Dear colleagues,

We look after the city's parks and riverside promenade, and our wardens can't cover both at night. We want a wheeled patrol robot with a telescopic mast and a pan-tilt camera head, 120 a year. We buy by open tender, where price counts most: 25,000 euros each, cameras included, is the ceiling.

The robot must watch all round at once, and its head must follow someone walking round it without turning back. Operators need a close view and a heat view, also in rain, sent over 5G. The close-up camera must see level over our 1,200 mm parapets. The robot must still enter our charging shelters, whose doors are 750 mm wide and 1,250 mm high.

It patrols level paving at 1.5 m/s or more, for 2.2 hours on a charge. It crosses 20 mm lips and climbs and parks on 10 degree ramps, wet or dry. From top speed it stops within 1 m. It works in rain but is never hosed down. People will lean on its back with 300 N, and it must survive pushing against a wall at full drive. The emergency stop must follow ISO 13850.

Two wardens push it up a van's ramp, sometimes with a flat battery, so 75 kg is the limit. One of them must be able to change the battery in 20 minutes with hand tools. Our fleet runs on 24 V.

Your own sheet-metal and machine shop would build it. Please keep tooling that serves only this robot under 15,000 euros. We understand that your gear hobber only feeds straight across the blank.

Kind regards,
Parks and Riverside Department

---

**Ramps, lips and four wheels on the ground**

1. **Load cases.** The mass goal is 60 kg. Adding up the pieces gives an estimate of 68 kg, so I size with 68 kg, or 667 N. I estimate the mass centre at 163 mm behind the drive axle and 440 mm up. A 10 degree ramp pulls with 116 N. Paving is uneven, so the drives are sized for 15 degrees, which is 173 N or 17.3 N m a wheel, and the brakes for 13 degrees, which is 150 N or 15 N m.

2. **Two driven front wheels, two castors behind.** Four driven wheels would add two gearmotors (3.8 kg each) and two wheels (3.0 kg each) and save two castors (2.0 kg each). That makes over 77 kg, above the limit. The 20 mm lip sets the castor size. Trailing 465 mm behind the drive axle, the castors carry 667 × 163/465 = 234 N. At a lip the push on their axles raises this to 667 × 163/(465 − 100 × 60/80) = 279 N. At 200 mm diameter they need a push of 279 × 60/80 = 209 N. The front tyres then carry 388 N and hold about 233 N at a grip of 0.6. Castors of 100 mm would need 364 N and stall.

3. **A rocker for the castors.** On a rigid body, uneven paving would take load off one drive tyre. The castors therefore sit on a steel channel that rocks about 4 degrees each way on a central pin, between rubber buffers. A single central castor gives the same freedom but has no stops. Its support would reach only 172 mm to each side at the mass centre.

4. **Wheel drive.** Each motor gives 0.89 N m, and through 30:1 at 90% that is 24 N m at the wheel. At 573 degrees a second the 400 mm tyre runs 2 m/s. The spring brake holds 0.54 × 30/0.9 = 18 N m, or 15.3 if it is 15% weak. Each stub axle runs in two 6205 bearings, 32 mm apart, in a housing on the side wall. The gearbox thus carries torque only. A key-locked knob on the rear wall pulls both brakes off, so that a dead robot can be pushed.

**Over the parapet, under the door**

5. **How far the mast rises.** A fixed mast fails. To clear 1,200 mm the lens centre must stand at about 1,222 mm, which puts the top of the head at 1,288 mm, above the door. The tilt axis is therefore at 1,100 mm and rises 150 mm.

6. **Lift.** The rising part weighs about 12 kg, or 118 N, and the screw actuator is rated for 300 N. Its screw locks itself; a rack or belt would need a brake. Two 16 mm rods in plain bushings 70 mm long stop the tube from turning and nodding. A split acetal ring guides its lower end. A switching mat under the tube's edge stops the descent on a finger.

7. **Head.** Four fixed cameras in the collar watch all round. Above them, zoom and thermal cameras sit in two pods on one cross-shaft. Pan is endless, through a slip ring; a cable wrap would have to turn back. Both axes use a stepper and a 60:1 worm: 0.16 × 60 × 0.43 = 4 N m running, 8 N m at a crawl. The pods balance about the shaft, so most of this is reserve against wind and hands. The worm wheels are bought with throated teeth, because the shop's hobber would leave only point contact. A wiper clears the zoom window.

**A body folded from sheet**

8. **Aluminium 5052, 1.9 mm.** The body takes about 2 m² of sheet, or 10 kg. Steel of equal stiffness, 1.33 mm, weighs 21 kg and brings the robot to 79 kg. An injection-moulded shell would use up the tooling budget and still need a frame. Tub and hood are welded separately, so that everything inside is reached from above.

9. **Stopping.** The castors lift at 667 × 163/440 × 0.1 = 24.7 N m a wheel, so the driver brakes with 20. That gives 2.9 m/s² and 0.68 m from 2 m/s, or 0.77 m on a 2 degree descent. A safety relay sets the spring brakes one second later. At a power loss they act at once. The raised mast lifts the mass centre by 12 × 150/68 = 26 mm, and then 667 × 163/466 × 0.1 = 23.3 N m a wheel is enough to lift the castors. Brakes of 0.7 N m, 15% over strength, would give 26.8; those of 0.54 N m give 20.7. Speed is limited to 1 m/s above 2 degrees and 0.3 m/s above 8, and the robot refuses ground steeper than 13. The stop button stands on a box on the rear deck, because the deck itself is only 530 mm high.

10. **Supply and cables.** A 24 V, 20 Ah pack holds 480 Wh, which allows a mean of 218 W over 2.2 hours. Computer, lidar, router and cameras take about 65 W. The pack stands over the castors and keeps weight off the nose. Two mast cables hang in a loop that gives them the stroke. The lidar's lead dips below its gland, so that water drips off. The 5G router stands under an ASA radome, since metal would block it.

**How 120 a year are made**

- Body and decks: laser-cut, bent, TIG-welded and powder-coated. No dedicated tools.
- Axle housings, hubs, spindle and the mast's guide and lift plates: turned and drilled from aluminium.
- Collar, head housing and head cap: investment-cast A356, machined on faces and seats. Milling the housing from solid would start with a 5.5 kg block.
- Pod tubes: one extrusion for both pods, so that bosses and pads needn't be milled from solid.
- Bumper ends, lidar cap and the radome's fittings: printed, because moulds don't pay at this number.
- Bought: gearmotors, scooter wheels, castors, actuator, worm wheels, bearings, seals, cameras, lidar and electronics.

**Assembly and service**

1. Weld and coat the tub, hood, decks and mast tubes.
2. Fit axles, gearmotors and rocker; the rocker's pin enters through the rear wall.
3. Lower in the loaded electronics tray. Fit the hood with lidar and lamps, then the bumper.
4. Thread the pinch mat's lead while the fixed mast is empty. Add the actuator and guides and bolt the mast down.
5. Fit the battery, plug in from above, then close the decks.
6. Add the rising tube, collar and head, then the wheels.

To change the battery, turn the main switch off, undo two deck screws, lift the rear deck, unlatch its one plug, undo two strap screws and pull the pack's plugs.

**Check against the brief**

- Door, 750 by 1,250 mm: met. The robot is 624 mm wide, or 641 with a castor swung out. It is 1,211 mm high at the worst tilt with the mast down.
- Parapet: met. The lower edge of the zoom aperture rises to 1,233 mm.
- 75 kg: 68 kg by estimate; to be weighed.
- 1.5 m/s: met on the level, at 2 m/s.
- 2.2 hours: to be tested.
- 10 degree ramp: motor and brakes suffice, at 11.6 N m a wheel. Climbing forwards asks a grip of 0.37. Backing down asks 0.49, because the castors then swing forward and take more of the load, and wet stone may not give that. Up to 8 degrees backing asks no more than 0.35. Above that the controller never backs down, wet or dry: the robot turns at the top and comes down nose first, which with 536 N on the front tyres asks 0.22. If its way up is blocked, it waits. The grip of wet stone is to be tested.
- 20 mm lips: enough push on dry paving by calculation; to be tested wet. The castors ask a grip of 209/388 = 0.54, which wet stone may not give, so the controller takes every lip nose first at 1 m/s: 34 J of motion against 13 J to rise 20 mm.
- Stop within 1 m: 0.77 m calculated, which leaves 0.11 s for relay and driver to respond; to be tested. At a power loss weak brakes can miss it on a descent, as shown below.
- Endless pan: met. All-round watch: four wide-angle cameras; to be tested for gaps between them. Close view, heat view, wiper and 5G link: fitted; to be tested in rain.
- Rain: to be tested. The tub is vented and drained, so it is rain-proof only.
- 300 N on the rear deck, and full push of 2 × 40/0.2 = 400 N on the bumper: to be tested.
- ISO 13850: the button's head is about 600 mm up, at the lower limit; the whole stop function is to be tested.
- Pushing with a flat battery: the release knob frees both brakes without power; the effort of turning the gearboxes on a van's ramp is to be tested.
- Battery change in 20 minutes: four screws; to be timed.
- 24 V: met.
- Price and tooling: not costed. Parts and hours must be priced against 25,000 euros, and the dies for three castings and the pod extrusion against 15,000. Bought running gear, folded sheet and printed small parts serve both.

Weak spots, which stay open:

- There are no anti-tip wheels. Standing, the robot noses onto its bumper at 20 degrees. That is twice the ramp asked for, and nose down on that ramp the castors still carry 667 × cos 10° − 536 = 121 N. The buyer has to give the slope of the van's ramp; beyond 20 degrees anti-tip wheels are needed.
- At a power loss, spring brakes 15% weak stop the robot from 2 m/s in 0.89 m on the level, but take 1.05 m on a 2 degree descent, which is a miss. Brakes of 0.6 N m, kept within 10%, are needed: their 18 to 22 N m give 0.87 m at worst and leave the castors down.
- Someone who leans on the rear deck with 300 N while the robot is parked on a 10 degree ramp asks (667 + 300) × sin 10° × 0.1 = 16.8 N m a wheel. The spring brakes hold 18, but 15% weak they slip at 15.3. The motors then hold as well, as soon as the encoders show creep. After an emergency stop or a power loss they can't, and the robot may creep downhill. The brakes of 0.6 N m would hold here too; nose up, the tyres then need a grip of 0.52, which wet stone may not give. Nose down they need 0.25, so on ramps it should park that way.
- At full stroke the guide ring is level with the bushings and adds no support. The head's sway on the rods alone must be worked out before release.
- Worm backlash of 0.06 mm lets the view move 0.11 degrees, which shows at full zoom. A light friction brake on each shaft has to hold the view still within it; the model has none yet.

Open point, for the buyer:

- The charge contacts are at the rear, so the robot backs into its dock. Where a shelter's sill is a lip, it must drive in nose first and turn inside, in a circle of 1.26 m. The buyer has to say whether there are such sills, and that room behind them. Without the room the robot misses its dock there, as the model has no contacts at the front.

design.py (build123d, millimetres) builds the pieces and their assembly, and ends with product, the parts list, where each made piece names the folder of its shop programs. Its other words: bodies: what moves as one, the first standing still; joins: how the copies of a body hold; joints: a tree, each at 0 in the pose drawn; stops: copies that meet at the end of a range; couples: gears, screws, belts and cables; rolls: how it runs on the floor; springs: their two ends; cables: drawn only; order: each copy with the way it comes from, and how far; show: about six seconds of the product at work; along: threaded on before the wire is fixed; bends: pressed aside as the other moves; yearly: how many are made in a year; spec: the ratings, loads, sizes and flows of such a product; drives: what moves each axis; tools: tool points with their payload. Part 1 of 6:

FILE: design.py
"""Wheeled patrol robot with a telescopic mast and a pan-tilt camera head."""

from functools import cache
from itertools import combinations
from math import asin, atan2, cos, degrees, hypot, pi, radians, sin, sqrt, tan

from build123d import *


# ---------------------------------------------------------------- sizes
# The front is -y. Body sheets are drawn about the floor point under the drive axle.
THIN, SHEET, THICK, PLATE, SLAB = 1.21, 1.9, 3.04, 4.76, 7.94  # stock gauges
BEND, THICK_BEND, SEAM = 2, 3.2, 0.2  # inside radii; gap of a welded corner
EDGE_BREAK = 0.3  # cut edges of the outer sheets are brushed or tumbled to this radius; they are drawn square
PITCH = {3: 0.5, 4: 0.7, 5: 0.8, 6: 1, 6.35: 1.27, 8: 1.25, 10: 1.5, 12: 1.75}  # ISO coarse threads; 6.35 is 1/4-20 UNC
CLEAR = {3: 3.4, 4: 4.5, 5: 5.5, 6: 6.6, 8: 9, 10: 11}  # ISO 273 medium holes
CLINCH = {3: (4.2, 6.3, 1.5), 4: (5.4, 7.9, 2), 5: (6.4, 8.7, 2), 6: (8.7, 11, 4)}  # clinch nuts: hole, body, height
PRESS, JOURNAL, SHIM = 0.015, 0.008, 0.5  # interference of a bearing in its housing and on its shaft; shim rings
CORD, GROOVE_W, GROOVE_H, RING_BORES = 2, 2.7, 1.55, (135, 155)  # O-rings and their face grooves, 22% squeeze

# Hood
NOSE_Y, NOSE_X, NOSE_Z0, NOSE_Z1 = -242, 220, 202, 349
CHIN_Y, CHIN_X, CHIN_Z = -203, 192, 155
SHELF_Y, SHELF_X, SHELF_Z = -105, 285, 465
WING = [(NOSE_X, 362), (226, 377), (240, 387), (SHELF_X, 400)]  # x, z along the wheel notch
SKIRT = [(533, 455), (436, 445), (-16, 433), (-102, 405)]  # y, z of its lower edge
TAIL_Y, TAIL_X, CORNER_Y = 580, 242, 535
SLOT_COUNT, SLOT_PITCH, SLOT_W, SLOT_L, SLOT_AT = 6, 45, 22, 40, 32
GROUND_X, GROUND_SCREWS, GROUND_SCREW_Y = -SLOT_PITCH / 2, 24, -192  # the ground sensor looks out of the third slot
GROUND_W, GROUND_BACK, GROUND_TOP, GROUND_EYE, GROUND_DIP, GROUND_TAB = 34, -178, 187, (-215, 180), 10, 44  # its eye: y, z, and how far it looks down; the chin's tab that carries it
LAMP_X, LAMP_Z, LAMP_D, LAMP_THREAD = 159, 260, 52, 46
SONAR_X, SONAR_Z, SONAR_W, SONAR_H, SONAR_EYES = 103, 263, 42, 38, 23
HATCH_X, HATCH_Y0, HATCH_Y1, MAST_HOLE = 212, 185, 492, 125  # openings under the decks
BOX_X, BOX_Y0, BOX_Y1 = 57, -229, -92
LUG_W, LUG_LEG, LUG_HOLE = 24, 26, 16
SEAL_T, SEAL_H, SEAL_SQUEEZE, SEAL_LAP = 5, 10, 1.5, 50  # rubber strips between tub and hood and round the hatch
# Decks
CROWN_X, CROWN_Z, EAVE_Z, DECK_SEAM = 160, 530, 515, 140
BROW_X, BROW_Y, BROW_SWEEP, BROW_LEAN = 70, -55, 0.35, 0.46  # sweep: y for each x; lean: y for each z
TAB_X0, TAB_X1, TAB_L, DECK_SCREW_Y = 82, 104, 22, 121
TAIL_SCREW_X, TONGUE_X, TONGUE_W = 130, 120, 50
STROBE_X, STROBE_Y, STROBE_L, STROBE_W, STROBE_GASKET = 90, 510, 160, 92, 2
STROBE_SCREWS, STROBE_LEAD, DECK_WAY = 100, -36, 10
BUTTON_AT, WHIP_AT = (-132, 365), (30, 435)
STOP_AT, RESET_AT, STOP_BOX, STOP_SCREWS = (125, 365), (125, 300), (64, 48), 46  # the stop's head stands 600 high (ISO 13850), behind the radome
PANEL_HOLE = 22.3  # IEC 60947-5-1 hole for 22 mm switches
RADOME_Y, RADOME_D, RADOME_TOP, RADOME_FLANGE, RADOME_BASE, RADOME_BASE_H = 235, 148, 768, 164, 172, 11
RADOME_PCD, RADOME_FOOT_PCD, ROUTER_SCREWS, ROUTER_Y, RADOME_WAY, RADOME_WAY_D, RADOME_RIM, RADOME_T = 157, 84, 40, -10, 20, 18, 4.8, 6
RADOME_WALL, RADOME_LID, RADOME_LAP, RADOME_GLUE, AIR_LEAD_D = 2, 4, 12, 0.15, 8  # lid, flange and sensor pad are bonded to the tube
DECK_SOCKET, DECK_SOCKET_Y, DECK_EAR, DECK_PLUG_H, DECK_WAYS = (28, 50, 30), 305, 2, 18, (7, 6)  # one plug for all on the rear deck; its leads: count, pitch
BREATHER_D, BREATHER_Z, BREATHER_ANGLE = 5, 605, 0
AIR_Z, AIR_H, AIR_SCREWS, AIR_PAD, AIR_LEAD_Z = 647, 140, 156, 81, 607
# Tub
FLOOR_Z, LEDGE_Z, LEDGE_Y, FLOOR_Y0, FLOOR_Y1 = 152, 205, -165, -110, 270
BAY_Y, BAY_Z = 326, 300  # roof of the castor bay
WAIST_Y0, WAIST_Y1, WAIST_Z, HIP_X, HIP_Z, REAR_Y = 285, 322, 168, 250, 227, 510
LIP_W, HOOD_SCREW_X, HOOD_SCREW_YS = 28, 235, (355, 475)
BRIDGE_W, BRIDGE_H, AXLE_PLATE_W, AXLE_PLATE_TOP = 220, 36, 124, 415
PLATE_AT, PLATE_SIZE = (423, 395), (66, 36)  # rating plate
SWITCH_AT, RELEASE_AT, FAN_AT, FAN_SCREWS, FAN_COVER, REAR_SONAR_AT = (205, 415), (155, 415), (-180, 412), 71.5, (84, 12, 3), (185, 335)  # rear wall; cover: size, depth, seat of its screws
RELEASE_NECK, RELEASE_SWITCH = (19, -36, -22), (26, 32)  # groove in the knob's barrel: diameter, ends; the switch that clips into it: width, height
CHARGE_Z, CHARGE_SIZE, CONTACT_X, CONTACT_SIZE, CHARGE_SCREWS, CONTACT_STUDS = 335, (170, 44, 12), 36, (56, 28), 150, 30
INLET_Y, INLET_SIZE, VENT_W, VENT_PITCH, INLET_SLOTS, FAN_SLOTS = -202, (120, 40), 6, 10, 11, 7  # air comes in at the ledge and leaves by the fan
BRIDGE_WINDOW_X, TRAY_WINDOW_X, TRAY_LIP, PIN_ACCESS = 155, 60, 22, 32
TIE_D, TIE_COUNT, TIE_PITCH = 5.5, 7, 50  # holes for cable ties
DRAIN_D, DRAIN_X, DRAIN_YS = 6, 100, (-98, 258)
# Bumper
BAR_L, BAR_Y, BAR_W, BAR_Z, BAR_H, BAR_STEP, END_L = 500, -286, 36, 118, 31, 10, 22
EDGE_NOSE, EDGE_H, EDGE_FOOT, EDGE_WALL = 14, 24, 6, 2  # the rubber switches after 3 and gives 9 more before its carrier is met
ARM_X, ARM_FOOT, ARM_AT, ARM_SCREWS = 152, 26, (14, 56), (23, 47)
# Drive wheels
WHEEL_R, TRACK, TYRE_W, RIM_R, BEAD_R, RIM_W, SPOKES, TREADS = 200, 530, 78, 127, 114, 68, 8, 36
SPIGOT_D, HOUSING_D, HOUSING_FLANGE, HOUSING_PCD, HOUSING_IN, HOUSING_OUT, FLANGE_T = 60, 64, 96, 80, -6, 48, 8  # from the side wall
AXLE_BEARING, AXLE_SEAL = (25, 52, 15), (32, 52, 7)  # 6205-2RS, DIN 3760 seal
AXLE_END_D, AXLE_IN, AXLE_STEP, AXLE_OUT, HUB_AT, HUB_L, HUB_T = 20, -75, -11, 89.5, 49, 20, 12
HUB_D, HUB_BOSS, HUB_PCD, RIM_T = 100, 44, 80, 8
KEY_W, KEY_SINK, KEY_RISE, KEY_L, KEY_ATS = 6, 3.5, 2.8, 18, (-50, 58.5)  # DIN 6885 keys
CLIP_GROOVE, HUB_THREAD, FINE = (23.9, 1.3), 16, 1.5  # DIN 471 groove; pitch of the fine threads
GEARBOX, GEARBOX_L, MOTOR_D, MOTOR_L, BRAKE_L, ENCODER_L, RELEASE_R = 90, 78, 80, 120, 40, 22, 54
# Castors and rocker
CASTOR_X, CASTOR_Y, CASTOR_R, CASTOR_W, TRAIL = 175, 420, 100, 56, 45
CASTOR_TOP, CASTOR_BOLTS = 240, (105, 80)  # EN 12532 top plate
ROCKER_L, ROCKER_W, ROCKER_H, PIVOT_Z, ROCK, BUFFER_H = 484, 128, 48, 270, 4, 50
PIN_D, BUSH_D, BUSH_L, BUSH_RIM, PIVOT_TUBE, HANGER_W, BUFFER_X = 16, 20, 20, 1.8, 28, 270, 67
HANGER_WINDOW, HANGER_WINDOW_X = (60, 80), 75  # the buffers reach the roof through these
PIN_THREAD, PIN_HEAD, PIN_FLATS, PIN_HEAD_H, BUSH_FLANGE = 12, 22, 18, 6, 28
PIN_RELIEF = 0.8  # the nut clamps the front cheek to the pin's shoulder, and the head stands clear of the rear cheek
# Supply and electronics
BATTERY, BATTERY_Y, STRAP_W, STRAP_FOOT, PAD = (260, 100, 172), 437, 50, 28, (3, 2)  # it stands over the castors and lifts out by the hatch; pad: free and fitted
PACK_PLUGS, PACK_PLUG_Z, PACK_PLUG_L = {"power": (100, 40), "charge": (-100, 22), "CAN": (-60, 14)}, 148, 8  # x, width
TRAY, TRAY_Y, MOUNT_H, MOUNT_YS, MOUNT_STUD = (420, 214, 11), 271, 15, (200, 355), 8
DRIVER, DRIVER_AT, DRIVER_SCREWS = (130, 100, 38), (104, 226), (146, 76)
PC, PC_AT, PC_SCREWS = (160, 120, 55), (-96, 226), (174, 90)
RAIL_AT, RAIL_L, RAIL_SCREWS, TERMINAL_ROWS = (62, 334), 270, 220, 64  # EN 60715 rail, 35 x 7.5
MODULES = {"Mast terminals": (15, 52, 2), "Edge relay": (22.5, 84, 3), "Safety relay": (35, 84, 5), "Branch fuses": (30, 62, 5), "Ethernet switch": (32, 70, 0),
           "Converter": (32, 88, 2), "Power relay": (14, 76, 2), "Control fuse": (17.5, 62, 2), "Contactor": (36, 72, 3), "Fuse holder": (26, 62, 1)}  # in their order along the rail: width, height, terminals in a row
JACKS = [(x, y) for y in (-26, -10, 6) for x in (-8.5, 8.5)]  # RJ45 sockets of the switch
BOARD_T, STANDOFF = 1.6, 8
MAIN_BOARD, MAIN_BOARD_AT, MAIN_BOARD_HOLES = (120, 64), (-135, 334), (110, 54)
HEAD_BOARD, HEAD_BOARD_Y, HEAD_BOARD_HOLES = (90, 64), -4, (80, 54)
PLUG_H = {"PH": 6, "XH": 7, "XA": 7.6, "VH": 10.9}  # JST sockets by series; two sockets of a board are alike only where their pins are
MAIN_PLUGS = {"supply": ("VH", -44, 25), "CAN": ("XH", 52, 9), "head": ("XA", 52, -9), "air": ("XA", 38, -15), "sonars": ("XH", 40, -25), "relay": ("PH", 27, -25), "button": ("PH", 16, -25),
              "lift encoder": ("PH", 2, -25), "cap": ("XH", -15, -25), "lift motor": ("VH", -34, -25), "hold": ("XA", -52, -12), "fan": ("XH", -10, 26), "strobes": ("XH", 4, 26), "lamps": ("XH", 18, 26)}
HEAD_PLUGS = {"mast": ("XH", -25, 26), "switch": ("XH", -10, 26), "thermal": ("XH", 0, 26), "zoom": ("XH", 24, 27), "pan": ("XH", -33, -13), "tilt": ("XH", -5, -17), "home": ("PH", 27, -20)}
HEAD_SWITCH, HEAD_SWITCH_Y, HEAD_SWITCH_HOLES, HEAD_SWITCH_PORTS = (56, 18), 40, 48, (-16, -5, 5, 16)  # its ports: supply, slip ring, zoom and thermal camera
COLLAR_HUB, COLLAR_HUB_HOLES, STAR_D, HUB_PORTS = (66, 46, 22), (56, -12), 30, (25, 12)  # holes: pitch, y; the ring of its sockets; its two Ethernet ports
# Lidar
POST_Y, POST_D, POST_WALL, POST_TOP, RING_D, RING_PCD = -162, 80, 3, 625, 107, 95
SEAT_D, SEAT_H, SEAT_DRAIN, LIDAR_D, LIDAR_BANDS, LIDAR_FLUTES = 110, 24, 3, 103, (19, 53, 72), 16
POST_SPIGOT, POST_SPIGOT_WALL = 16, 7  # the lidar goes on as a unit, after the post is screwed down
SEAT_FLOOR, LIDAR_PINS = 6.5, 88.9  # the lidar's two dowels keep its heading
PEAK_Z, PEAK_D, PEAK_AHEAD = 710, 176, 22
STALK_Y, STALK_W, STALK_FOOT, STALK_TOE, STALK_BEND, NOTCH_W, CAP_LEAD, CAP_LEAD_HOLE = 62, 64, 86, 24, 8, 24, (22, 48.5), 5
CAP_D, CAP_H, CAP_BLEND, CAP_PCD, GNSS_D, GNSS_H, CAP_SONAR_Z, EYE_D = 120, 29, 3, 92, 85, 6, 13, 16
GLAND_Z, GLAND_HOLE, LEAD_Z, LEAD_HOLE, TRIPOD_HOLE = 588, 12.2, 11, 16, 6.8
POST_GLAND, POST_GLAND_SEAT, POST_GLAND_SINK, POST_GLAND_GRIP = 16, 21, 1.4, 2.9  # M16 x 1.5; it and the stalk's hole pass an RJ45 plug
POST_LEADS = {"lidar": (4.3, -1.9), "cap": (2.5, 2.8)}  # diameter, and x of its own hole in gland and grommet
# Mast
MAST_Y, LIFT = 62, 150
FOOT_D, FOOT_PCD, INNER_D, OUTER_D, MAST_WALL = 195, 175, 130, 150, 3
SLEEVE_D, SLEEVE_Z0, SLEEVE_Z1, RUBBER_D, RUBBER_T, OUTER_Z0 = 142, 505, 575, 147, 4, 582
PINCH_T, PINCH_HOLE = 2, 3  # switching mat under the rubber ring
GUIDE_Z, GUIDE_T, LIFT_Z, LIFT_T, SPIGOT_H, SKIRT_H, GUIDE_RING_H = 778, 10, 800, 12, 6, 12, 20
ROD_D, ROD_X, ROD_L, ROD_SINK, BUSHING, BUSHING_PCD = 16, 42, 240, 4, (28, 70, 48, 37, 6), 38  # plain bushings with the sizes of LMK16LUU
SEAT_WALL, RIB_Z, RIB_H, RING_GAP = 2.5, 9, 0.7, 7  # wall left at the seats bored in both tubes; rib and gap of the guide ring
WAY_D, WAY_Y, LIFT_WAY_Y, ACTUATOR_PCD, RAM_D, RAM_L, RAM_SEAT = 22, 45, 39, 56, 22, 180, 5.5
COLLAR_D, COLLAR_Z0, COLLAR_Z1, FLARE_Z0, FLARE_Z1, SQUARE, SQUARE_R = 160, 812, 928, 885, 915, 164, 18
FLARE_BLEND = 20
COLLAR_BORE, COLLAR_PCD, COLLAR_FOOT, COLLAR_WALL = 110, 126, 7, 4.5
LIFT_WINDOWS, LIFT_WINDOW_D = [(-25, 26), (-22, -31), (22, -31)], 26  # lightening holes in the lift plate
WINDOW_Z, WINDOW_D, WINDOW_DISH, WINDOW_SEAT, MIC_Z, MIC_D = 848, 35, 58, 77, 825, 6
WINDOW_THREAD, WINDOW_WALL, WINDOW_PIN, WINDOW_PIN_R = 24, 5, 2, 15  # a pin keeps each camera level, and a nut inside draws it onto its seal
# Head
BASE_T, BASE_BOLTS, NECK_D, BAND_D, BAND_Z, TABLE_Z, TILT_Z = 12.7, 130, 142, 152, 981, 1001, 1100
BASE_POCKET, BASE_RIB = (70, 146, 8), 10  # four pockets under the head plate: inner and outer diameter, depth; the ribs between them
NECK_BORE, NECK_STEP, NECK_TOP, TABLE_T, PAN_HUB_D, PAN_HUB_Z = 134, 128, 989, 10, 76, 949
V_RING = (6.5, 6, 8)  # type L, 10.5 wide when free: height of its section, width of its body, fitted width
PAN_BEARING, TILT_BEARING, WORM_BEARING, TILT_SEAL = (40, 68, 15), (25, 42, 9), (6, 15, 5), (25, 37, 5)  # 6008, 6905, 696
SHAFT_D, SPINDLE_BORE, SPINDLE_FLANGE, SPINDLE_PILOT, SPINDLE_PCD, SHOULDER_D, NUT_H = 25, 13, 64, 25, 54, 47, 7
SLIP_RING, SLIP_ROTOR, FORK_R, FORK_W, FORK_SCREW_R = (15.5, 38), (11, 9, 7.5), 36, 16, 46  # capsule; its rotor: diameter, flats, height; the fork that turns it
TRUNK_R, BARREL_R, BARREL_X, CAP_SCREW_AT, POCKET_Z = 70.5, 71, 72, (63, 65), 15
HEAD_WALL, END_X, LUG_PCD, LUG_T = 3.5, 66, 120, 8
CARTRIDGE_D, CARTRIDGE_FLANGE, CARTRIDGE_T, CARTRIDGE_PCD, TILT_BORE, TILT_WAY_X, TILT_WAY_D = 50, 74, 3, 62, 13, 36, 12
CARTRIDGE_SEAT, CAST_PAD, CAST_PAD_Z = 50.04, (0.8, 40), 47.5  # the pad under the tilt drive: height and width as cast, and how far down it is milled
CARTRIDGE_RING, CARTRIDGE_RING_AT, CAP_PLAY = 47, -3, 0.3  # O-ring on each spigot: bore, and its place from the flange; the cap's play at each end
TILT_SWING, STOP_PIN_D, STOP_PIN_R, FINGER_X, FINGER_R = 92, 6, 31, 53, 7  # a pin in the shaft meets two in the end wall
STOP_PIN_HOLE, STOP_PAD_X, STOP_PAD_Y, STOP_PAD_W, STOP_PAD_BORE = 5.98, 58, 29, 14, 51  # press fit of these three pins; the pads inside the wall that lengthen the two seats
CARTRIDGE_TAP = 7  # depth of the threads for the bearing flanges
BRACKET_X, BRACKET_Z, BRACKET_W, BRACKET_YS, BRACKET_LUG = 3, 22, 20, (53, 61, 66), ((56, 68), 16)  # the board's bridge: y of legs, screws and toes; its lugs: y, depth
# Worm drive, the same for pan and tilt: z along the wheel's axis from the mounting face
MODULE, TEETH, WORM_D, WORM_L, BACKLASH = 1, 60, 12, 22, 0.06
HELIX, PRESSURE, RIM_RISE = 4.76, 20, 0.5  # the wheel's rim rises beside its throat
LEAD = round(pi * MODULE / cos(radians(HELIX)), 3)
WORM_X = round((MODULE * TEETH / cos(radians(HELIX)) + WORM_D) / 2, 1)
WORM_Z, GEAR_Z, GEAR_W, GEAR_L, GEAR_HUB, GRUB_Z = 14, 8, 8, 18, 36, 22
CARRIER_W, CARRIER_Y, CHEEK_Y, CARRIER_H, CARRIER_FLOOR, CARRIER_LIP = 20, 27, 19, 32, 6, 1.5
CARRIER_SCREWS, PLATE_SCREWS = [(41.5, -12), (41.5, 12)], [(WORM_X - 5.5, 27.5), (WORM_X + 5.5, 27.5)]
DOWEL_D, DOWEL_L, DOWEL_IN, CARRIER_DOWEL_Y = 3, 10, 4, 22  # two dowels set the centre distance; two more level each pod
BELT_SPAN, PULLEY_D, PULLEY_Y, STEPPER, STEPPER_L, STEPPER_SCREWS = 44, 12.2, 31, 42, 40, 31  # GT2 belt 128, NEMA 17
HOME_AT, MAGNET_R, MAGNET_ANGLE, MAGNET_HOLE, DIMPLE_D, WORM_WAY = (40, -22.5), 25, -58, (4.1, 2), 4.2, 11
GEAR_KEY, GEAR_KEY_SINK, GEAR_KEY_RISE, BELT_SLOT, D_FLAT = (4, 12), 2.5, 1.8, (-1.5, 0.5), 0.5  # DIN 6885 key; travel of the motor in its slots; flats for set screws
# Pods: y along the pod
POD_X, POD_R, POD_FLAT, POD_PAD, POD_HALF, POD_TILT = 122, 48, 43, 46, 74, 36
POD_WALL, POD_PORTS, POD_PCD, POD_ACCESS, SHIELD_PAD = 3, (68, 44), 19, 25, 9
POD_SINK, POD_FLOOR, POD_PAD_W = 5, 4.5, 32  # socket for the tilt shaft, and the pad that holds it
POD_CORD, POD_GROOVE, POD_RING_AT = 1.5, (27.4, 2), 2.7  # O-ring round the shaft, 20% squeeze; its groove: diameter, width; its height over the socket's floor
POD_VENT_Z, DESICCANT, DESICCANT_Y = 22, (30, 24, 6), 48
GASKET, GASKET_GAP = 1, 0.8  # free and fitted
RIBS, RIB_STEP, FLUTE_D, FLUTE_R, BEZEL_T, BEZEL_RIM, BACK_T, BACK_ROUND = 13, 9, 3, 48.6, 8, 3, 16, 6
GLASS_D, CELL_D, GLASS_T, LENS_Z, APERTURE, PORT_AT, PORT_D = 48, 62, 3, 5, 43, (10, 38), 3
SHIELD_Z, SHIELD_ARC, SHIELD_SKIRT, VISOR_Y, SHIELD_SCREWS, SHIELD_SCREW_Z = 6, 155, -22, -98, (-22, 58), -4
SLED_W, SLED_Z, SLED_Y, BACK_FLOOR, SLED_SCREWS, CAMERA_SCREWS = 40, -22, -40, 4, 22, [(0, -20), (0, 20)]

# Wiper: x along the arm from its shaft, z over the glass
WIPER_Z, WIPER_PARK, WIPER_SWEEP, WIPER_NOSE, WIPER_BORE = -34, 28, 110, 8, 4
WIPER_BOSS, WIPER_Z0, WIPER_H, WIPER_ARM_W, BLADE_L, HOLDER_W = 11, 3.5, 16, 8, 46, 3.6
WIPER_PIN, WIPER_HINGE, BLADE_PIN_Z, WIPER_LIFT, BLADE_ROCK = 2, (9, 6.5), 7.2, 6, 2  # hinge: x, z; degrees that the arm lifts and the blade rocks
WIPER_LUG, WIPER_SLOT, WIPER_ROOF, WIPER_GAP, WIPER_SOCKET = 3.8, 4.1, 10.2, 1, 9.5  # the arm's channel straddles lug and blade; top of the hub's bore
SPRING_Z, SPRING_X, SPRING_SEAT = 13, (-1, 13), 3.5  # its 4 N, 6.5 over the hinge, press the blade with 0.85 N
SPRING_D, SPRING_WIRE, SPRING_COILS, SPRING_FREE = 3.2, 0.4, 18, 21

# Worked out from the sizes above
X, Y, Z = Vector(1, 0, 0), Vector(0, 1, 0), Vector(0, 0, 1)
SIDES = (-1, 1)
UNDER = SHELF_Z - SHEET
WALL_X = NOSE_X - SHEET
GLACIS = atan2(SHELF_Z - NOSE_Z1, SHELF_Y - NOSE_Y)
CHIN_DOWN = Vector(0, CHIN_Y - NOSE_Y, CHIN_Z - NOSE_Z0).normalized()
CHIN = Plane((0, NOSE_Y, NOSE_Z0), x_dir=X, z_dir=CHIN_DOWN.cross(X))  # its y runs up the chin
BAY_TOP = BAY_Z + SHEET
TRAY_Z = BAY_TOP + MOUNT_H + SHEET
BATTERY_Z = BAY_TOP + SHEET
SEAT_Z = POST_TOP + PLATE
LIDAR_Z = SEAT_Z + SEAT_FLOOR
FOOT_TOP = SHELF_Z + SLAB
SPINDLE_Z = COLLAR_Z1 + BASE_T
SPINDLE_TOP = GEAR_Z + GEAR_L + NUT_H  # over the turntable
PAN_TOP_BEARING = TABLE_Z - 1 - PAN_BEARING[2]
TILT_SEAT_X = END_X - GEAR_Z + SHIM
SHAFT_X = POD_X - POD_PAD + POD_SINK
THROAT_R = WORM_D / 2 - MODULE
WHEEL_RIM_R = WORM_X - THROAT_R + RIM_RISE
BLADE_X = LENS_Z - WIPER_Z  # the middle of the blade crosses the middle of the window
HANGER_Y = ROCKER_W / 2 + BUSH_RIM + 0.5 + THICK
PIN_NECK = HANGER_Y + PIN_RELIEF
OUTER_BEARING = HOUSING_OUT - AXLE_SEAL[2] - AXLE_BEARING[2]
GEARBOX_AT = -SHEET - PLATE
MODULE_X = {name: RAIL_AT[0] - RAIL_L / 2 + 1 + sum(w + 1 for w, *_ in list(MODULES.values())[:k]) + MODULES[name][0] / 2 for k, name in enumerate(MODULES)}


# ---------------------------------------------------------------- helpers
def at(point, way=Z, across=None):
    """A place whose z points along way."""
    return Location(Plane(Vector(point), x_dir=across, z_dir=way))


def sunk(places, depth):
    return [p * Pos(0, 0, -depth) for p in places]


def behind(places, depth):
    """The same places on the far side of work that is depth thick."""
    return [p * Rot(180, 0, 0) for p in sunk(places, depth)]


def within(frames, places):
    return [f * p for f in frames for p in places]


def ring(pcd, count, z=0, first=0, way=Z):
    return [Rot(0, 0, first + k * 360 / count) * at((pcd / 2, 0, z), way) for k in range(count)]


def grid(size, z=0, centre=(0, 0), way=Z):
    return [at((centre[0] + a * size[0] / 2, centre[1] + b * size[1] / 2, z), way) for a in SIDES for b in SIDES]


def row(count, pitch):
    return [(k - (count - 1) / 2) * pitch for k in range(count)]


def glacis_y(z):
    return NOSE_Y + (z - NOSE_Z1) / tan(GLACIS)


def deck_z(x):
    return CROWN_Z - max(abs(x) - CROWN_X, 0) * (CROWN_Z - EAVE_Z) / (SHELF_X - CROWN_X)


def brow(x, z):
    """The point of the deck's swept front at x and z."""
    return Vector(x, BROW_Y + BROW_SWEEP * max(abs(x) - BROW_X, 0) + BROW_LEAN * (z - SHELF_Z), z)


def left(points):
    return [Vector(-Vector(p).X, Vector(p).Y, Vector(p).Z) for p in points]


def both(points):
    """A right half outline, closed by its mirror image."""
    return [*points, *left(points)[::-1]]


def outline(corners, plane=Plane.XZ):
    """A sketch through corners; a third number chamfers its corner."""
    points = []
    for before, corner, after in zip([corners[-1], *corners], corners, [*corners[1:], corners[0]]):
        here = Vector(corner[:2])
        points += [here + (Vector(p[:2]) - here).normalized() * corner[2] for p in (before, after)] if len(corner) > 2 else [here]
    return Face(Wire.make_polygon([plane.from_local_coords(p) for p in points]))


def spin(*corners, mode=Mode.ADD):
    """Revolves (radius, z) corners about Z."""
    revolve(outline(corners), Axis.Z, mode=mode)


def rod(d, z0, z1, places=(Location(),), mode=Mode.ADD):
    with Locations(*sunk(places, -(z0 + z1) / 2)):
        Cylinder(d / 2, abs(z1 - z0), mode=mode)


def block(xs, ys, zs, radius=0, along=Axis.Z, places=(Location(),), mode=Mode.ADD):
    """A box between the limits given, its edges along one axis rounded."""
    box = Solid.make_box(*(abs(b - a) for a, b in (xs, ys, zs)), Plane((min(xs), min(ys), min(zs))))
    with Locations(*places):
        add(box.fillet(radius, box.edges().filter_by(along)) if radius else box, mode=mode)


def span(size, centre=0):
    return centre - size / 2, centre + size / 2


def drill(places, d, depth, above=0):
    rod(d, -depth, above, places, Mode.SUBTRACT)


def pierce(places, d):
    """Holes through the one sheet that lies at or just under each place."""
    drill(places, d, 12, 1)


def tap(places, d, depth):
    """Blind threads, drilled three pitches deeper."""
    core, floor = (d - PITCH[d]) / 2, depth + 3 * PITCH[d]
    hole = Solid.revolve(outline([(0, 0), (d / 2, 0), (d / 2, -depth), (core, -depth), (core, -floor), (0, -floor - 0.6 * core)]), 360, Axis.Z)
    with Locations(*places):
        add(hole, mode=Mode.SUBTRACT)


def blind(places, d, depth):
    """Reamed holes that end in the drill's point."""
    with Locations(*places):
        add(Solid.revolve(outline([(0, 0), (d / 2, 0), (d / 2, -depth), (0, -depth - 0.3 * d)]), 360, Axis.Z), mode=Mode.SUBTRACT)


def face_groove(place, bore):
    """For an O-ring of that bore."""
    r0, r1 = span(GROOVE_W, (bore + CORD) / 2)
    with Locations(place):
        add(Solid.revolve(outline([(r0, 0), (r1, 0), (r1, -GROOVE_H), (r0, -GROOVE_H)]), 360, Axis.Z), mode=Mode.SUBTRACT)


def keyway(places, width, length):
    with BuildSketch(mode=Mode.PRIVATE) as sketch:
        SlotOverall(length, width)
    with Locations(*places):
        add(Solid.extrude(sketch.face(), Z * width), mode=Mode.SUBTRACT)


def countersink(places, d, depth):
    """For ISO 10642 heads."""
    head, hole = 1.12 * d, CLEAR[d] / 2
    with Locations(*places):
        add(Solid.revolve(outline([(0, 0), (head, 0), (hole, hole - head), (hole, -depth), (0, -depth)]), 360, Axis.Z), mode=Mode.SUBTRACT)


def fold(out, *panels, t=SHEET, r=BEND):
    """Folded sheet from the corners of its outer faces. The first panel looks toward out;
    each later one shares one edge with an earlier one, and a bend of inside radius r joins them there."""
    edges = lambda p: list(zip(p, [*p[1:], p[0]]))
    normal = lambda p: sum((a.cross(b) for a, b in edges(p)), Vector()).normalized()
    panels = [[Vector(c) for c in p] for p in panels]
    if normal(panels[0]).dot(out) < 0:
        panels[0].reverse()
    for i, j in combinations(range(len(panels)), 2):
        if any(e in edges(panels[i]) for e in edges(panels[j])):
            panels[j].reverse()
    normals, setbacks, bends = [normal(p) for p in panels], [[0] * len(p) for p in panels], []
    for i, j in combinations(range(len(panels)), 2):
        for k, (a, b) in enumerate(edges(panels[i])):
            if (b, a) in edges(panels[j]):
                m, turn = edges(panels[j]).index((b, a)), normals[i].cross(normals[j])
                angle, radius = normals[i].get_angle(normals[j]), r + t if turn.dot(b - a) > 0 else -r
                setbacks[i][k] = setbacks[j][m] = abs(radius) * tan(radians(angle / 2))
                bends.append((i, k, j, m, turn, angle, radius))
    flats = []
    for panel, n, back in zip(panels, normals, setbacks):
        ways = [(b - a).normalized() for a, b in edges(panel)]
        slide = lambda k: (ways[k] * back[k - 1] - ways[k - 1] * back[k]) / ways[k - 1].cross(ways[k]).dot(n)
        flats.append([c + slide(k) if back[k] or back[k - 1] else c for k, c in enumerate(panel)])
    solids = [Solid.extrude(Face(Wire.make_polygon(f)), n * -t) for f, n in zip(flats, normals)]
    for i, k, j, m, turn, angle, radius in bends:
        (a, b), (d, c), n = edges(flats[i])[k], edges(flats[j])[m], normals[i]
        way = (b - a).normalized()
        a, b = a + way * max((c - a).dot(way), 0), b + way * min((d - b).dot(way), 0)
        solids.append(Solid.revolve(Face(Wire.make_polygon([a, b, b - n * t, a - n * t])), angle, Axis(a - n * radius, turn)))
    add(solids[0].fuse(*solids[1:]))


def strip(xs, corners, out, **gauge):
    """Folded sheet of one width, through (y, z) corners."""
    fold(out, *([(xs[0], *a), (xs[1], *a), (xs[1], *b), (xs[0], *b)] for a, b in zip(corners, corners[1:])), **gauge)


def mirrored(piece):
    with BuildPart() as part:
        add(mirror(piece, Plane.YZ, mode=Mode.PRIVATE))
    return part.part


# ---------------------------------------------------------------- places
# A fastener's z points out of the work, so its place also gives its holes.
AXLES = [at((s * NOSE_X, 0, WHEEL_R), X * s, Y) for s in SIDES]
HOUSING_SCREWS = ring(HOUSING_PCD, 4, FLANGE_T, 45)
WHEEL_BOLTS = ring(HUB_PCD, 4, HUB_AT + HUB_T + RIM_T, 22.5)
KEYS = [at((AXLE_END_D / 2 - KEY_SINK, 0, z), X, Z) for z in KEY_ATS]
CASTORS = [Pos(s * CASTOR_X, CASTOR_Y, CASTOR_TOP) for s in SIDES]
CASTOR_AXLES = within(CASTORS, [at((0, TRAIL, CASTOR_R - CASTOR_TOP), X)])
CASTOR_SCREWS = within(CASTORS, grid(CASTOR_BOLTS, -4, way=-Z))
PIVOT = at((0, CASTOR_Y, PIVOT_Z), Y, X)
BUSHES = [at((0, CASTOR_Y + s * ROCKER_W / 2, PIVOT_Z), Y * s) for s in SIDES]
BUFFER_SCREWS = [at((s * BUFFER_X, CASTOR_Y, CASTOR_TOP), -Z) for s in SIDES]
DRAINS = [at((s * DRAIN_X, y, FLOOR_Z), -Z) for s in SIDES for y in DRAIN_YS]
DRIVER_FEET = grid(DRIVER_SCREWS, TRAY_Z + 3, DRIVER_AT)
STRAP = at((0, BATTERY_Y, BAY_TOP), Z, Y)
STRAP_FEET = [Pos(0, s * (BATTERY[0] / 2 + STRAP_FOOT - 6), SHEET) for s in SIDES]
MOUNT_TOPS = [at((s * (WALL_X - LUG_HOLE), y, TRAY_Z)) for y in MOUNT_YS for s in SIDES]
FLOOR_NUTS = behind(MOUNT_TOPS[2:], TRAY_Z - BAY_Z) + behind(within([STRAP], STRAP_FEET), 2 * SHEET)
PC_FEET = grid(PC_SCREWS, TRAY_Z + 2, PC_AT)
RAIL_FEET = [at((RAIL_AT[0] + s * RAIL_SCREWS / 2, RAIL_AT[1], TRAY_Z + 1)) for s in SIDES]
MAIN_BOARD_FEET = grid(MAIN_BOARD_HOLES, TRAY_Z - SHEET + STANDOFF + BOARD_T, MAIN_BOARD_AT)
RELEASE, SWITCH, FAN, CHARGER = (at((x, REAR_Y, z), Y, X) for x, z in (RELEASE_AT, SWITCH_AT, FAN_AT, (0, CHARGE_Z)))
FAN_HOLES = within([FAN], grid((FAN_SCREWS, FAN_SCREWS)))
BLOCK_SCREWS = [at((s * CHARGE_SCREWS / 2, 0, CHARGE_SIZE[2] - 6)) for s in SIDES]
CONTACTS = [Pos(s * CONTACT_X, 0, CHARGE_SIZE[2] - 2) for s in SIDES]
STUDS = [at((s * CONTACT_STUDS / 2, 0, PLATE)) for s in SIDES]
LAMPS = [at((s * LAMP_X, NOSE_Y, LAMP_Z), -Y, X) for s in SIDES]
FRONT_SONARS = [at((s * SONAR_X, NOSE_Y, SONAR_Z), -Y, X) for s in SIDES]
REAR_SONARS = [at((s * REAR_SONAR_AT[0], REAR_Y, REAR_SONAR_AT[1]), Y, X) for s in SIDES]  # upside down, so that they look down at what is low
GROUND_FEET = [at((GROUND_X + s * GROUND_SCREWS / 2, GROUND_SCREW_Y, CHIN_Z), -Z) for s in SIDES]
GROUND_LENS = Pos(GROUND_X, *GROUND_EYE) * Rot(GROUND_DIP, 0, 0) * at((0, 0, 0), -Y, X)
NOSE_LUGS = [at((s * 2.5 * SLOT_PITCH, NOSE_Y + SHEET, LEDGE_Z + SHEET), Y, -X) for s in SIDES]
DECK_LUGS = [at((s * (SHELF_X - SHEET), DECK_SCREW_Y, SHELF_Z), Z, Y * s) for s in SIDES]
TAIL_LUGS = [at((s * TAIL_SCREW_X, TAIL_Y - SHEET, SHELF_Z), Z, -X) for s in SIDES]
TRAY_LUGS = [at((s * WALL_X, MOUNT_YS[0], BAY_TOP), X * -s, Y * s) for s in SIDES]
LUGS = NOSE_LUGS + DECK_LUGS + TAIL_LUGS + TRAY_LUGS
LUG_SCREW = at((0, -SHEET, LUG_HOLE), -Y)
HOOD_SCREWS = [at((s * HOOD_SCREW_X, y, SHELF_Z)) for s in SIDES for y in HOOD_SCREW_YS]
TAB_WAY = Vector(BROW_SWEEP, -1, 0).normalized()
TAB_SCREWS = [at(p) for p in both([brow((TAB_X0 + TAB_X1) / 2, SHELF_Z + SHEET) + TAB_WAY * (TAB_L - 9)])[::-1]]
ARM_FEET = [CHIN.location * at((s * (ARM_X - ARM_FOOT + 8), -a, THICK)) for s in SIDES for a in ARM_SCREWS]
BAR_SCREWS = [at((s * (ARM_X - ARM_FOOT + 9), BAR_Y + BAR_W + THICK, BAR_Z), Y) for s in SIDES]
BAR_ENDS = [at((s * BAR_L / 2, BAR_Y, BAR_Z), Z * s, X * s) for s in SIDES]
POST, MAST, RADOME = Pos(0, POST_Y, 0), Pos(0, MAST_Y, 0), Pos(0, RADOME_Y, CROWN_Z)
POST_SCREWS = within([POST], ring(RING_PCD, 4, SHELF_Z + PLATE))
SPIGOT_SCREWS = [Rot(0, 0, 90 + a) * at((POST_D / 2 - 0.2, 0, -POST_SPIGOT / 2), X) for a in row(3, 80)]
SEAT_SCREWS = ring(RING_PCD, 4, -PLATE, 45, -Z)
STALK_FEET = sunk(SEAT_SCREWS[:2], -THICK)
SEAT_WEEP = at((0, -SEAT_D / 2, SEAT_FLOOR + SEAT_DRAIN / 2 + 0.5), -Y)
LEAD_WAY = at((0, STALK_Y + THICK, SEAT_FLOOR + LEAD_Z), Y, X)
LIDAR_DOWELS = [Pos(s * LIDAR_PINS / 2, 0, 0) for s in SIDES]
CAP_FEET = ring(CAP_PCD, 4, -THICK, 45, -Z)
CAP_EYES = [at((s * SONAR_EYES / 2, -CAP_D / 2, CAP_SONAR_Z), -Y) for s in SIDES]
GLAND = at((0, POST_D / 2 - POST_GLAND_SINK, GLAND_Z - SHELF_Z - PLATE), Y)
EDGE_GLAND, GROUND_GLAND = (at((x, LEDGE_Y - 25, LEDGE_Z), -Z) for x in (ARM_X + 16, -2 * SLOT_PITCH))
STROBES = [Pos(s * STROBE_X, STROBE_Y, CROWN_Z) for s in SIDES]
STROBE_FEET = [at((s * STROBE_SCREWS / 2, 0, -SHEET), -Z) for s in SIDES]
STROBE_LEADS = within(STROBES, [Pos(0, STROBE_LEAD, 0)])
HATCH = Pos(0, (HATCH_Y0 + HATCH_Y1) / 2, 0)
BUTTON, RESET, STOP, WHIP = (at((*xy, CROWN_Z)) for xy in (BUTTON_AT, RESET_AT, STOP_AT, WHIP_AT))
STOP_FEET = ring(STOP_SCREWS, 2, -SHEET, 0, -Z)
BREATHER = Rot(0, 0, BREATHER_ANGLE) * at((0, -RADOME_D / 2, BREATHER_Z - CROWN_Z), -Y)
RADOME_FEET = ring(RADOME_FOOT_PCD, 4, -SHEET, 45, -Z)
DECK_INLET = Pos(0, DECK_SOCKET_Y, CROWN_Z - SHEET)
SOCKET_FEET = sunk(RADOME_FEET[:2], -DECK_EAR)  # the two rear screws of the radome hold the deck's socket too
RADOME_SCREWS = ring(RADOME_PCD, 4, RADOME_BASE_H + RADOME_RIM, 45)
ROUTER_FEET = [at((s * ROUTER_SCREWS / 2, ROUTER_Y, 0), -Z) for s in SIDES]
RADOME_TUBE = RADOME_BASE_H + RADOME_RIM, RADOME_TOP - CROWN_Z - RADOME_LID
RADOME_SPIGOT = [RADOME_D / 2 - walls * RADOME_WALL - RADOME_GLUE for walls in (2, 1)]
AIR_LEAD = at((0, AIR_PAD, AIR_LEAD_Z - CROWN_Z), Y)
AIR_FEET = [at((0, AIR_PAD + 2, AIR_Z - CROWN_Z + s * AIR_SCREWS / 2), Y) for s in SIDES]
FOOT_BOLTS = ring(FOOT_PCD, 6, SLAB)
ACTUATOR_SCREWS = ring(ACTUATOR_PCD, 4, 0, 45, -Z)
PINCH_WAY = at((0, -INNER_D / 2, SLEEVE_Z1 + PINCH_HOLE / 2), -Y)
RODS = [Pos(s * ROD_X, 0, 0) for s in SIDES]
BUSHING_SCREWS = within(RODS, ring(BUSHING_PCD, 4, GUIDE_T + BUSHING[4], 45))
GUIDE_SCREWS = [Rot(0, 0, 45 + 90 * k) * at((INNER_D / 2 - 0.2, 0, -SKIRT_H / 2 + SPIGOT_H), X) for k in range(4)]
LIFT_TIE = Pos(WAY_D / 2 + 6, LIFT_WAY_Y, LIFT_T + 2)
COLLAR_HUB_FEET = [Pos(s * COLLAR_HUB_HOLES[0] / 2, COLLAR_HUB_HOLES[1], 4) for s in SIDES]
COLLAR_SCREWS = ring(COLLAR_PCD, 4, COLLAR_FOOT, 22.5)
WINDOWS = [Rot(0, 0, 45 * k) * at((0, -WINDOW_SEAT, WINDOW_Z - COLLAR_Z0), -Y, X) for k in range(8)]
CAMERA_PIN = Pos(0, WINDOW_PIN_R, 0)
MIC = at((0, -WINDOW_SEAT, MIC_Z - COLLAR_Z0), -Y)
HEAD_BOLTS = grid((BASE_BOLTS, BASE_BOLTS), BASE_T)
SPINDLE_SCREWS = ring(SPINDLE_PCD, 4, -BASE_T, 45, -Z)
SLIP_GRUB = at((0, SLIP_RING[0] / 2, GEAR_Z / 2), Y)  # its tip, over the turntable
FORK_SCREW = Pos(0, FORK_SCREW_R, THIN)
TRUNK_SCREWS = [Rot(0, 0, a) * Pos(LUG_PCD / 2, 0, LUG_T) for a in (-22, 110, 230)]  # where a driver passes the tilt shaft and both drives
HEAD = MAST * Pos(0, 0, TILT_Z)
PAN_DRIVE, TILT_DRIVE = at((0, 0, 0), Z, -Y), at((-END_X, 0, 0), X, -Z)
DRIVES = [MAST * Pos(0, 0, TABLE_Z) * PAN_DRIVE, HEAD * TILT_DRIVE]
CARRIER_FEET = [at((*xy, 0), -Z) for xy in CARRIER_SCREWS]
CARRIER_DOWELS = [at((CARRIER_SCREWS[0][0], s * CARRIER_DOWEL_Y, 0), -Z) for s in SIDES]
WORM, ROTOR = (at((WORM_X, 0, z), Y, -X) for z in (WORM_Z, WORM_Z + BELT_SPAN))
WORM_SEATS = [WORM * Pos(0, 0, y) for y in (CARRIER_LIP - CARRIER_Y, CARRIER_Y - WORM_BEARING[2])]
PLATE_FEET = [at((x, CARRIER_Y + THICK, z), Y) for x, z in PLATE_SCREWS]
STEPPER_FEET = within([ROTOR], grid((STEPPER_SCREWS, STEPPER_SCREWS), CARRIER_Y + THICK))
PULLEYS = [p * Pos(0, 0, PULLEY_Y) for p in (WORM, ROTOR)]
GRUB = at((-SHAFT_D / 2 + 0.8, 0, GRUB_Z), -X)  # the floor of its dimple
GEAR_KEYWAY = at((SHAFT_D / 2 - GEAR_KEY_SINK, 0, GEAR_Z + GEAR_L / 2), X, Z)
MAGNET = Rot(0, 0, MAGNET_ANGLE) * Pos(MAGNET_R, 0, WORM_Z + GEAR_W / 2)
CARTRIDGES = [at((s * BARREL_X, 0, 0), X * s, Z) for s in SIDES]
CARTRIDGE_SCREWS = [Rot(0, 0, 180 + a) * Pos(CARTRIDGE_PCD / 2, 0, CARTRIDGE_T) for a in row(3, 60)]  # all in the housing, so that the cap lifts off alone
CAP_SCREWS = grid([2 * v for v in CAP_SCREW_AT], -POCKET_Z, way=-Z)
STOP_PINS = [Rot(s * (TILT_SWING + degrees(asin(STOP_PIN_D / STOP_PIN_R))), 0, 0) * at((BARREL_X, 0, STOP_PIN_R), X) for s in SIDES]
FINGER = at((-FINGER_R, 0, FINGER_X), -X)  # its foot, in the shaft's frame
SHAFT_DOWELS = [p for s in SIDES for p in ring(POD_PCD, 2, s * SHAFT_X, 90, Z * s)]
BRACKET = Pos(BRACKET_X, 0, 0)
BRACKET_FEET = [Pos(0, s * BRACKET_YS[1], SHEET) for s in SIDES]
HEAD_BOARD_Z = BRACKET_Z - SHEET + STANDOFF
HEAD_BOARD_FEET = grid(HEAD_BOARD_HOLES, HEAD_BOARD_Z + BOARD_T, (0, HEAD_BOARD_Y)) + [Pos(s * HEAD_SWITCH_HOLES / 2, HEAD_SWITCH_Y, HEAD_BOARD_Z + BOARD_T) for s in SIDES]
TILTED = HEAD * Rot(-POD_TILT, 0, 0)
PODS = [TILTED * Pos(s * POD_X, 0, 0) for s in SIDES]
POD_TUBES = [PODS[0] * Rot(0, 0, 180), PODS[1]]
POD_SEAT = at((POD_SINK - POD_PAD, 0, 0), X, Y)
POD_SCREWS, POD_DOWELS = within([POD_SEAT], ring(POD_PCD, 4, POD_FLOOR, 45)), within([POD_SEAT], ring(POD_PCD, 2, POD_FLOOR))
POD_RING = POD_SEAT * Pos(0, 0, -POD_RING_AT)
FLUTES = [Rot(0, 0, a - 90) * Pos(FLUTE_R, 0, 0) for a in row(RIBS, RIB_STEP)]
POD_VENT = Pos(0, POD_VENT_Z, BACK_T)
POD_FRONT, POD_REAR = at((0, -POD_HALF, 0), -Y, X), at((0, POD_HALF, 0), Y, -X)
POD_BOSSES = [Rot(0, 0, degrees(atan2(b * POD_PORTS[1], a * POD_PORTS[0]))) * Pos(hypot(*POD_PORTS) / 2, 0) for a in SIDES for b in SIDES]
POD_ENDS = sunk([POD_FRONT, POD_REAR], GASKET_GAP)
BEZEL_SCREWS, BACK_SCREWS = grid(POD_PORTS, BEZEL_T - GLASS_T), grid(POD_PORTS, BACK_T - 6)
SLED_FEET = [at((s * SLED_SCREWS / 2, 0, BACK_T)) for s in SIDES]
CAMERA_FEET = [at((*xy, SLED_Z - THICK), -Z) for xy in CAMERA_SCREWS]
SHIELD_FEET = [[at((s * (POD_PAD + THIN), y, SHIELD_SCREW_Z), X * s) for y in SHIELD_SCREWS] for s in SIDES]
SHIELD_TAPS = [at((POD_PAD, s * y, SHIELD_SCREW_Z), X) for y in SHIELD_SCREWS for s in SIDES]  # one tube serves both pods
WIPER_GRUB = at((-WIPER_BOSS / 2, 0, (WIPER_Z0 + WIPER_SOCKET) / 2), -X)
ARM_PIN, BLADE_PIN = (at((x, 0, z), -Y) for x, z in (WIPER_HINGE, (BLADE_X, BLADE_PIN_Z)))
SPRING = at((SPRING_X[0], 0, SPRING_Z), X)
WIPER = PODS[0] * POD_FRONT * Pos(0, WIPER_Z, 0)
PARKED = Pos(0, 0, BEZEL_T) * Rot(0, 0, 180 - WIPER_PARK)
WIPER_ARM = WIPER * PARKED

# ---------------------------------------------------------------- tub
def make_floor():
    x, wide, ramp = WALL_X, HIP_X - SHEET, lambda y: FLOOR_Z + (y - FLOOR_Y1) * (BAY_Z - FLOOR_Z) / (BAY_Y - FLOOR_Y1)
    steps = [(x, NOSE_Y + SHEET + 0.5, LEDGE_Z), (x, LEDGE_Y, LEDGE_Z), (x, FLOOR_Y0, FLOOR_Z), (x, FLOOR_Y1, FLOOR_Z)]
    waist = [(x, WAIST_Y0 + 3, ramp(WAIST_Y0 + 3)), (wide, BAY_Y, BAY_Z)]
    with BuildPart() as part:
        fold(-Z, *(both(pair) for pair in zip(steps, steps[1:])), both([steps[-1], *waist]), both([waist[-1], (wide, REAR_Y - SHEET, BAY_Z)]))
        pierce(DRAINS, DRAIN_D)
        pierce(FLOOR_NUTS, CLINCH[5][0])
        pierce([EDGE_GLAND, GROUND_GLAND], GLAND_HOLE)
        pierce(within(NOSE_LUGS, [LUG_SCREW]), CLEAR[5])
        block(span(VENT_W), span(INLET_SIZE[1] - 12), (-1, 5), 2.9, places=[Pos(x, INLET_Y, LEDGE_Z) for x in row(INLET_SLOTS, VENT_PITCH)], mode=Mode.SUBTRACT)
    return part.part


def make_left_wall():
    front, lip = NOSE_Y + SHEET + SEAM, (WAIST_Y1 + 12, REAR_Y - 8)
    slope = lambda z: (glacis_y(z) + (SHEET + SEAM) / sin(GLACIS), z)
    fore = [(front, LEDGE_Z), (front, NOSE_Z1 - 1.5), slope(UNDER - 0.5), (SHELF_Y + 4, UNDER), (WAIST_Y0, UNDER), (WAIST_Y0, WAIST_Z), (FLOOR_Y1, FLOOR_Z), (FLOOR_Y0, FLOOR_Z), (LEDGE_Y, LEDGE_Z)]
    relief = lambda y, way: [(y + way * 3, UNDER), (y + way * 3, UNDER - 6), (y, UNDER - 6), (y, UNDER)]
    aft = [(WAIST_Y1, HIP_Z), (WAIST_Y1, UNDER), *relief(lip[0], -1), *relief(lip[1], 1)[::-1], (REAR_Y, UNDER), (REAR_Y, HIP_Z)]
    with BuildPart() as part:
        fold(X, [(NOSE_X, *p) for p in fore],
             [(NOSE_X, WAIST_Y0, WAIST_Z), (NOSE_X, WAIST_Y0, UNDER), (HIP_X, WAIST_Y1, UNDER), (HIP_X, WAIST_Y1, HIP_Z)],
             [(HIP_X, *p) for p in aft],
             [(HIP_X, lip[0], UNDER), (HIP_X, lip[1], UNDER), (HIP_X - LIP_W, lip[1], UNDER), (HIP_X - LIP_W, lip[0], UNDER)])
        pierce(AXLES[1:], SPIGOT_D + 0.5)
        pierce(within(AXLES[1:], HOUSING_SCREWS), CLEAR[6])
        pierce(HOOD_SCREWS[2:], CLINCH[5][0])
    return part.part


def make_right_wall():
    return mirrored(make_left_wall())


def make_rear_wall():
    with BuildPart() as part:
        block(span(2 * (HIP_X - SHEET)), (REAR_Y - SHEET, REAR_Y), (HIP_Z, UNDER))
        pierce([RELEASE, SWITCH], PANEL_HOLE)
        pierce([at((0, REAR_Y, PIVOT_Z), Y)], PIN_ACCESS)  # the rocker pin goes in here
        pierce(FAN_HOLES, CLEAR[4])
        pierce(within([CHARGER], BLOCK_SCREWS), CLINCH[5][0])
        pierce(within(within([CHARGER], CONTACTS), sunk(STUDS, PLATE + 5)), 20)
        block(span(SONAR_W + 0.4), span(SONAR_H + 0.4), (-5, 1), 4, places=REAR_SONARS, mode=Mode.SUBTRACT)
        block(span(58), span(VENT_W), (-5, 1), 2.9, places=[FAN * Pos(0, y, 0) for y in row(FAN_SLOTS, VENT_PITCH)], mode=Mode.SUBTRACT)
    return part.part


def make_axle_plate():
    half, foot, top = AXLE_PLATE_W / 2, FLOOR_Z + SHEET - WHEEL_R + 0.5, AXLE_PLATE_TOP - WHEEL_R
    with BuildPart() as part:
        extrude(outline([(-half, foot, 6), (half, foot, 6), (half, 60), (30, top, 6), (-30, top, 6), (-half, 60)], Plane.XY), PLATE, dir=Z)
        pierce([Pos(0, 0, PLATE)], SPIGOT_D + 0.5)
        pierce(HOUSING_SCREWS, CLEAR[6])
        block(span(34), (70, top - 25), (0, PLATE), 16, mode=Mode.SUBTRACT)
    return part.part


def make_mast_bridge():
    y0, y1 = span(BRIDGE_W, MAST_Y)
    with BuildPart() as part:
        strip(span(2 * WALL_X), [(y0, UNDER - BRIDGE_H), (y0, UNDER), (y1, UNDER), (y1, UNDER - BRIDGE_H)], -Y, t=THICK, r=THICK_BEND)
        pierce([MAST * Pos(0, 0, UNDER)], MAST_HOLE)
        pierce(within([MAST * Pos(0, 0, UNDER - SLAB)], FOOT_BOLTS), CLINCH[6][0])
        pierce([at((x, y1, UNDER - BRIDGE_H + 9), Y) for x in row(TIE_COUNT, TIE_PITCH)], TIE_D)
        block(span(70), span(140), (-5, 1), 20, places=[Pos(s * BRIDGE_WINDOW_X, MAST_Y, UNDER) for s in SIDES], mode=Mode.SUBTRACT)
    return part.part


def make_rocker_hanger():  # spreads the castors' load over the thin roof of their bay
    half, nose = HANGER_W / 2, PIVOT_Z - 17
    cheek = lambda y: [(-half, y, BAY_Z), (half, y, BAY_Z), (half, y, BAY_Z - 18), (14, y, nose), (-14, y, nose), (-half, y, BAY_Z - 18)]
    y0, y1 = span(2 * HANGER_Y, CASTOR_Y)
    with BuildPart() as part:
        fold(Z, both([(half, y0, BAY_Z), (half, y1, BAY_Z)]), cheek(y0), cheek(y1), t=THICK, r=THICK_BEND)
        block(span(HANGER_WINDOW[0]), span(HANGER_WINDOW[1]), (-5, 1), 15, places=[Pos(s * HANGER_WINDOW_X, CASTOR_Y, BAY_Z) for s in SIDES], mode=Mode.SUBTRACT)
        drill([PIVOT], PIN_THREAD + 0.1, HANGER_Y)
        drill([PIVOT], PIN_D, 0, HANGER_Y)
    return part.part


def make_battery_tray():
    (y0, y1), lip = span(BATTERY[1] + 2 * SHEET + 1, BATTERY_Y), BAY_TOP + TRAY_LIP
    with BuildPart() as part:
        strip(span(BATTERY[0] - 2), [(y0, lip), (y0, BAY_TOP), (y1, BAY_TOP), (y1, lip)], -Y)
        block(span(90), span(60), (-1, 5), 15, places=[Pos(s * TRAY_WINDOW_X, BATTERY_Y, BAY_TOP) for s in SIDES], mode=Mode.SUBTRACT)
    return part.part
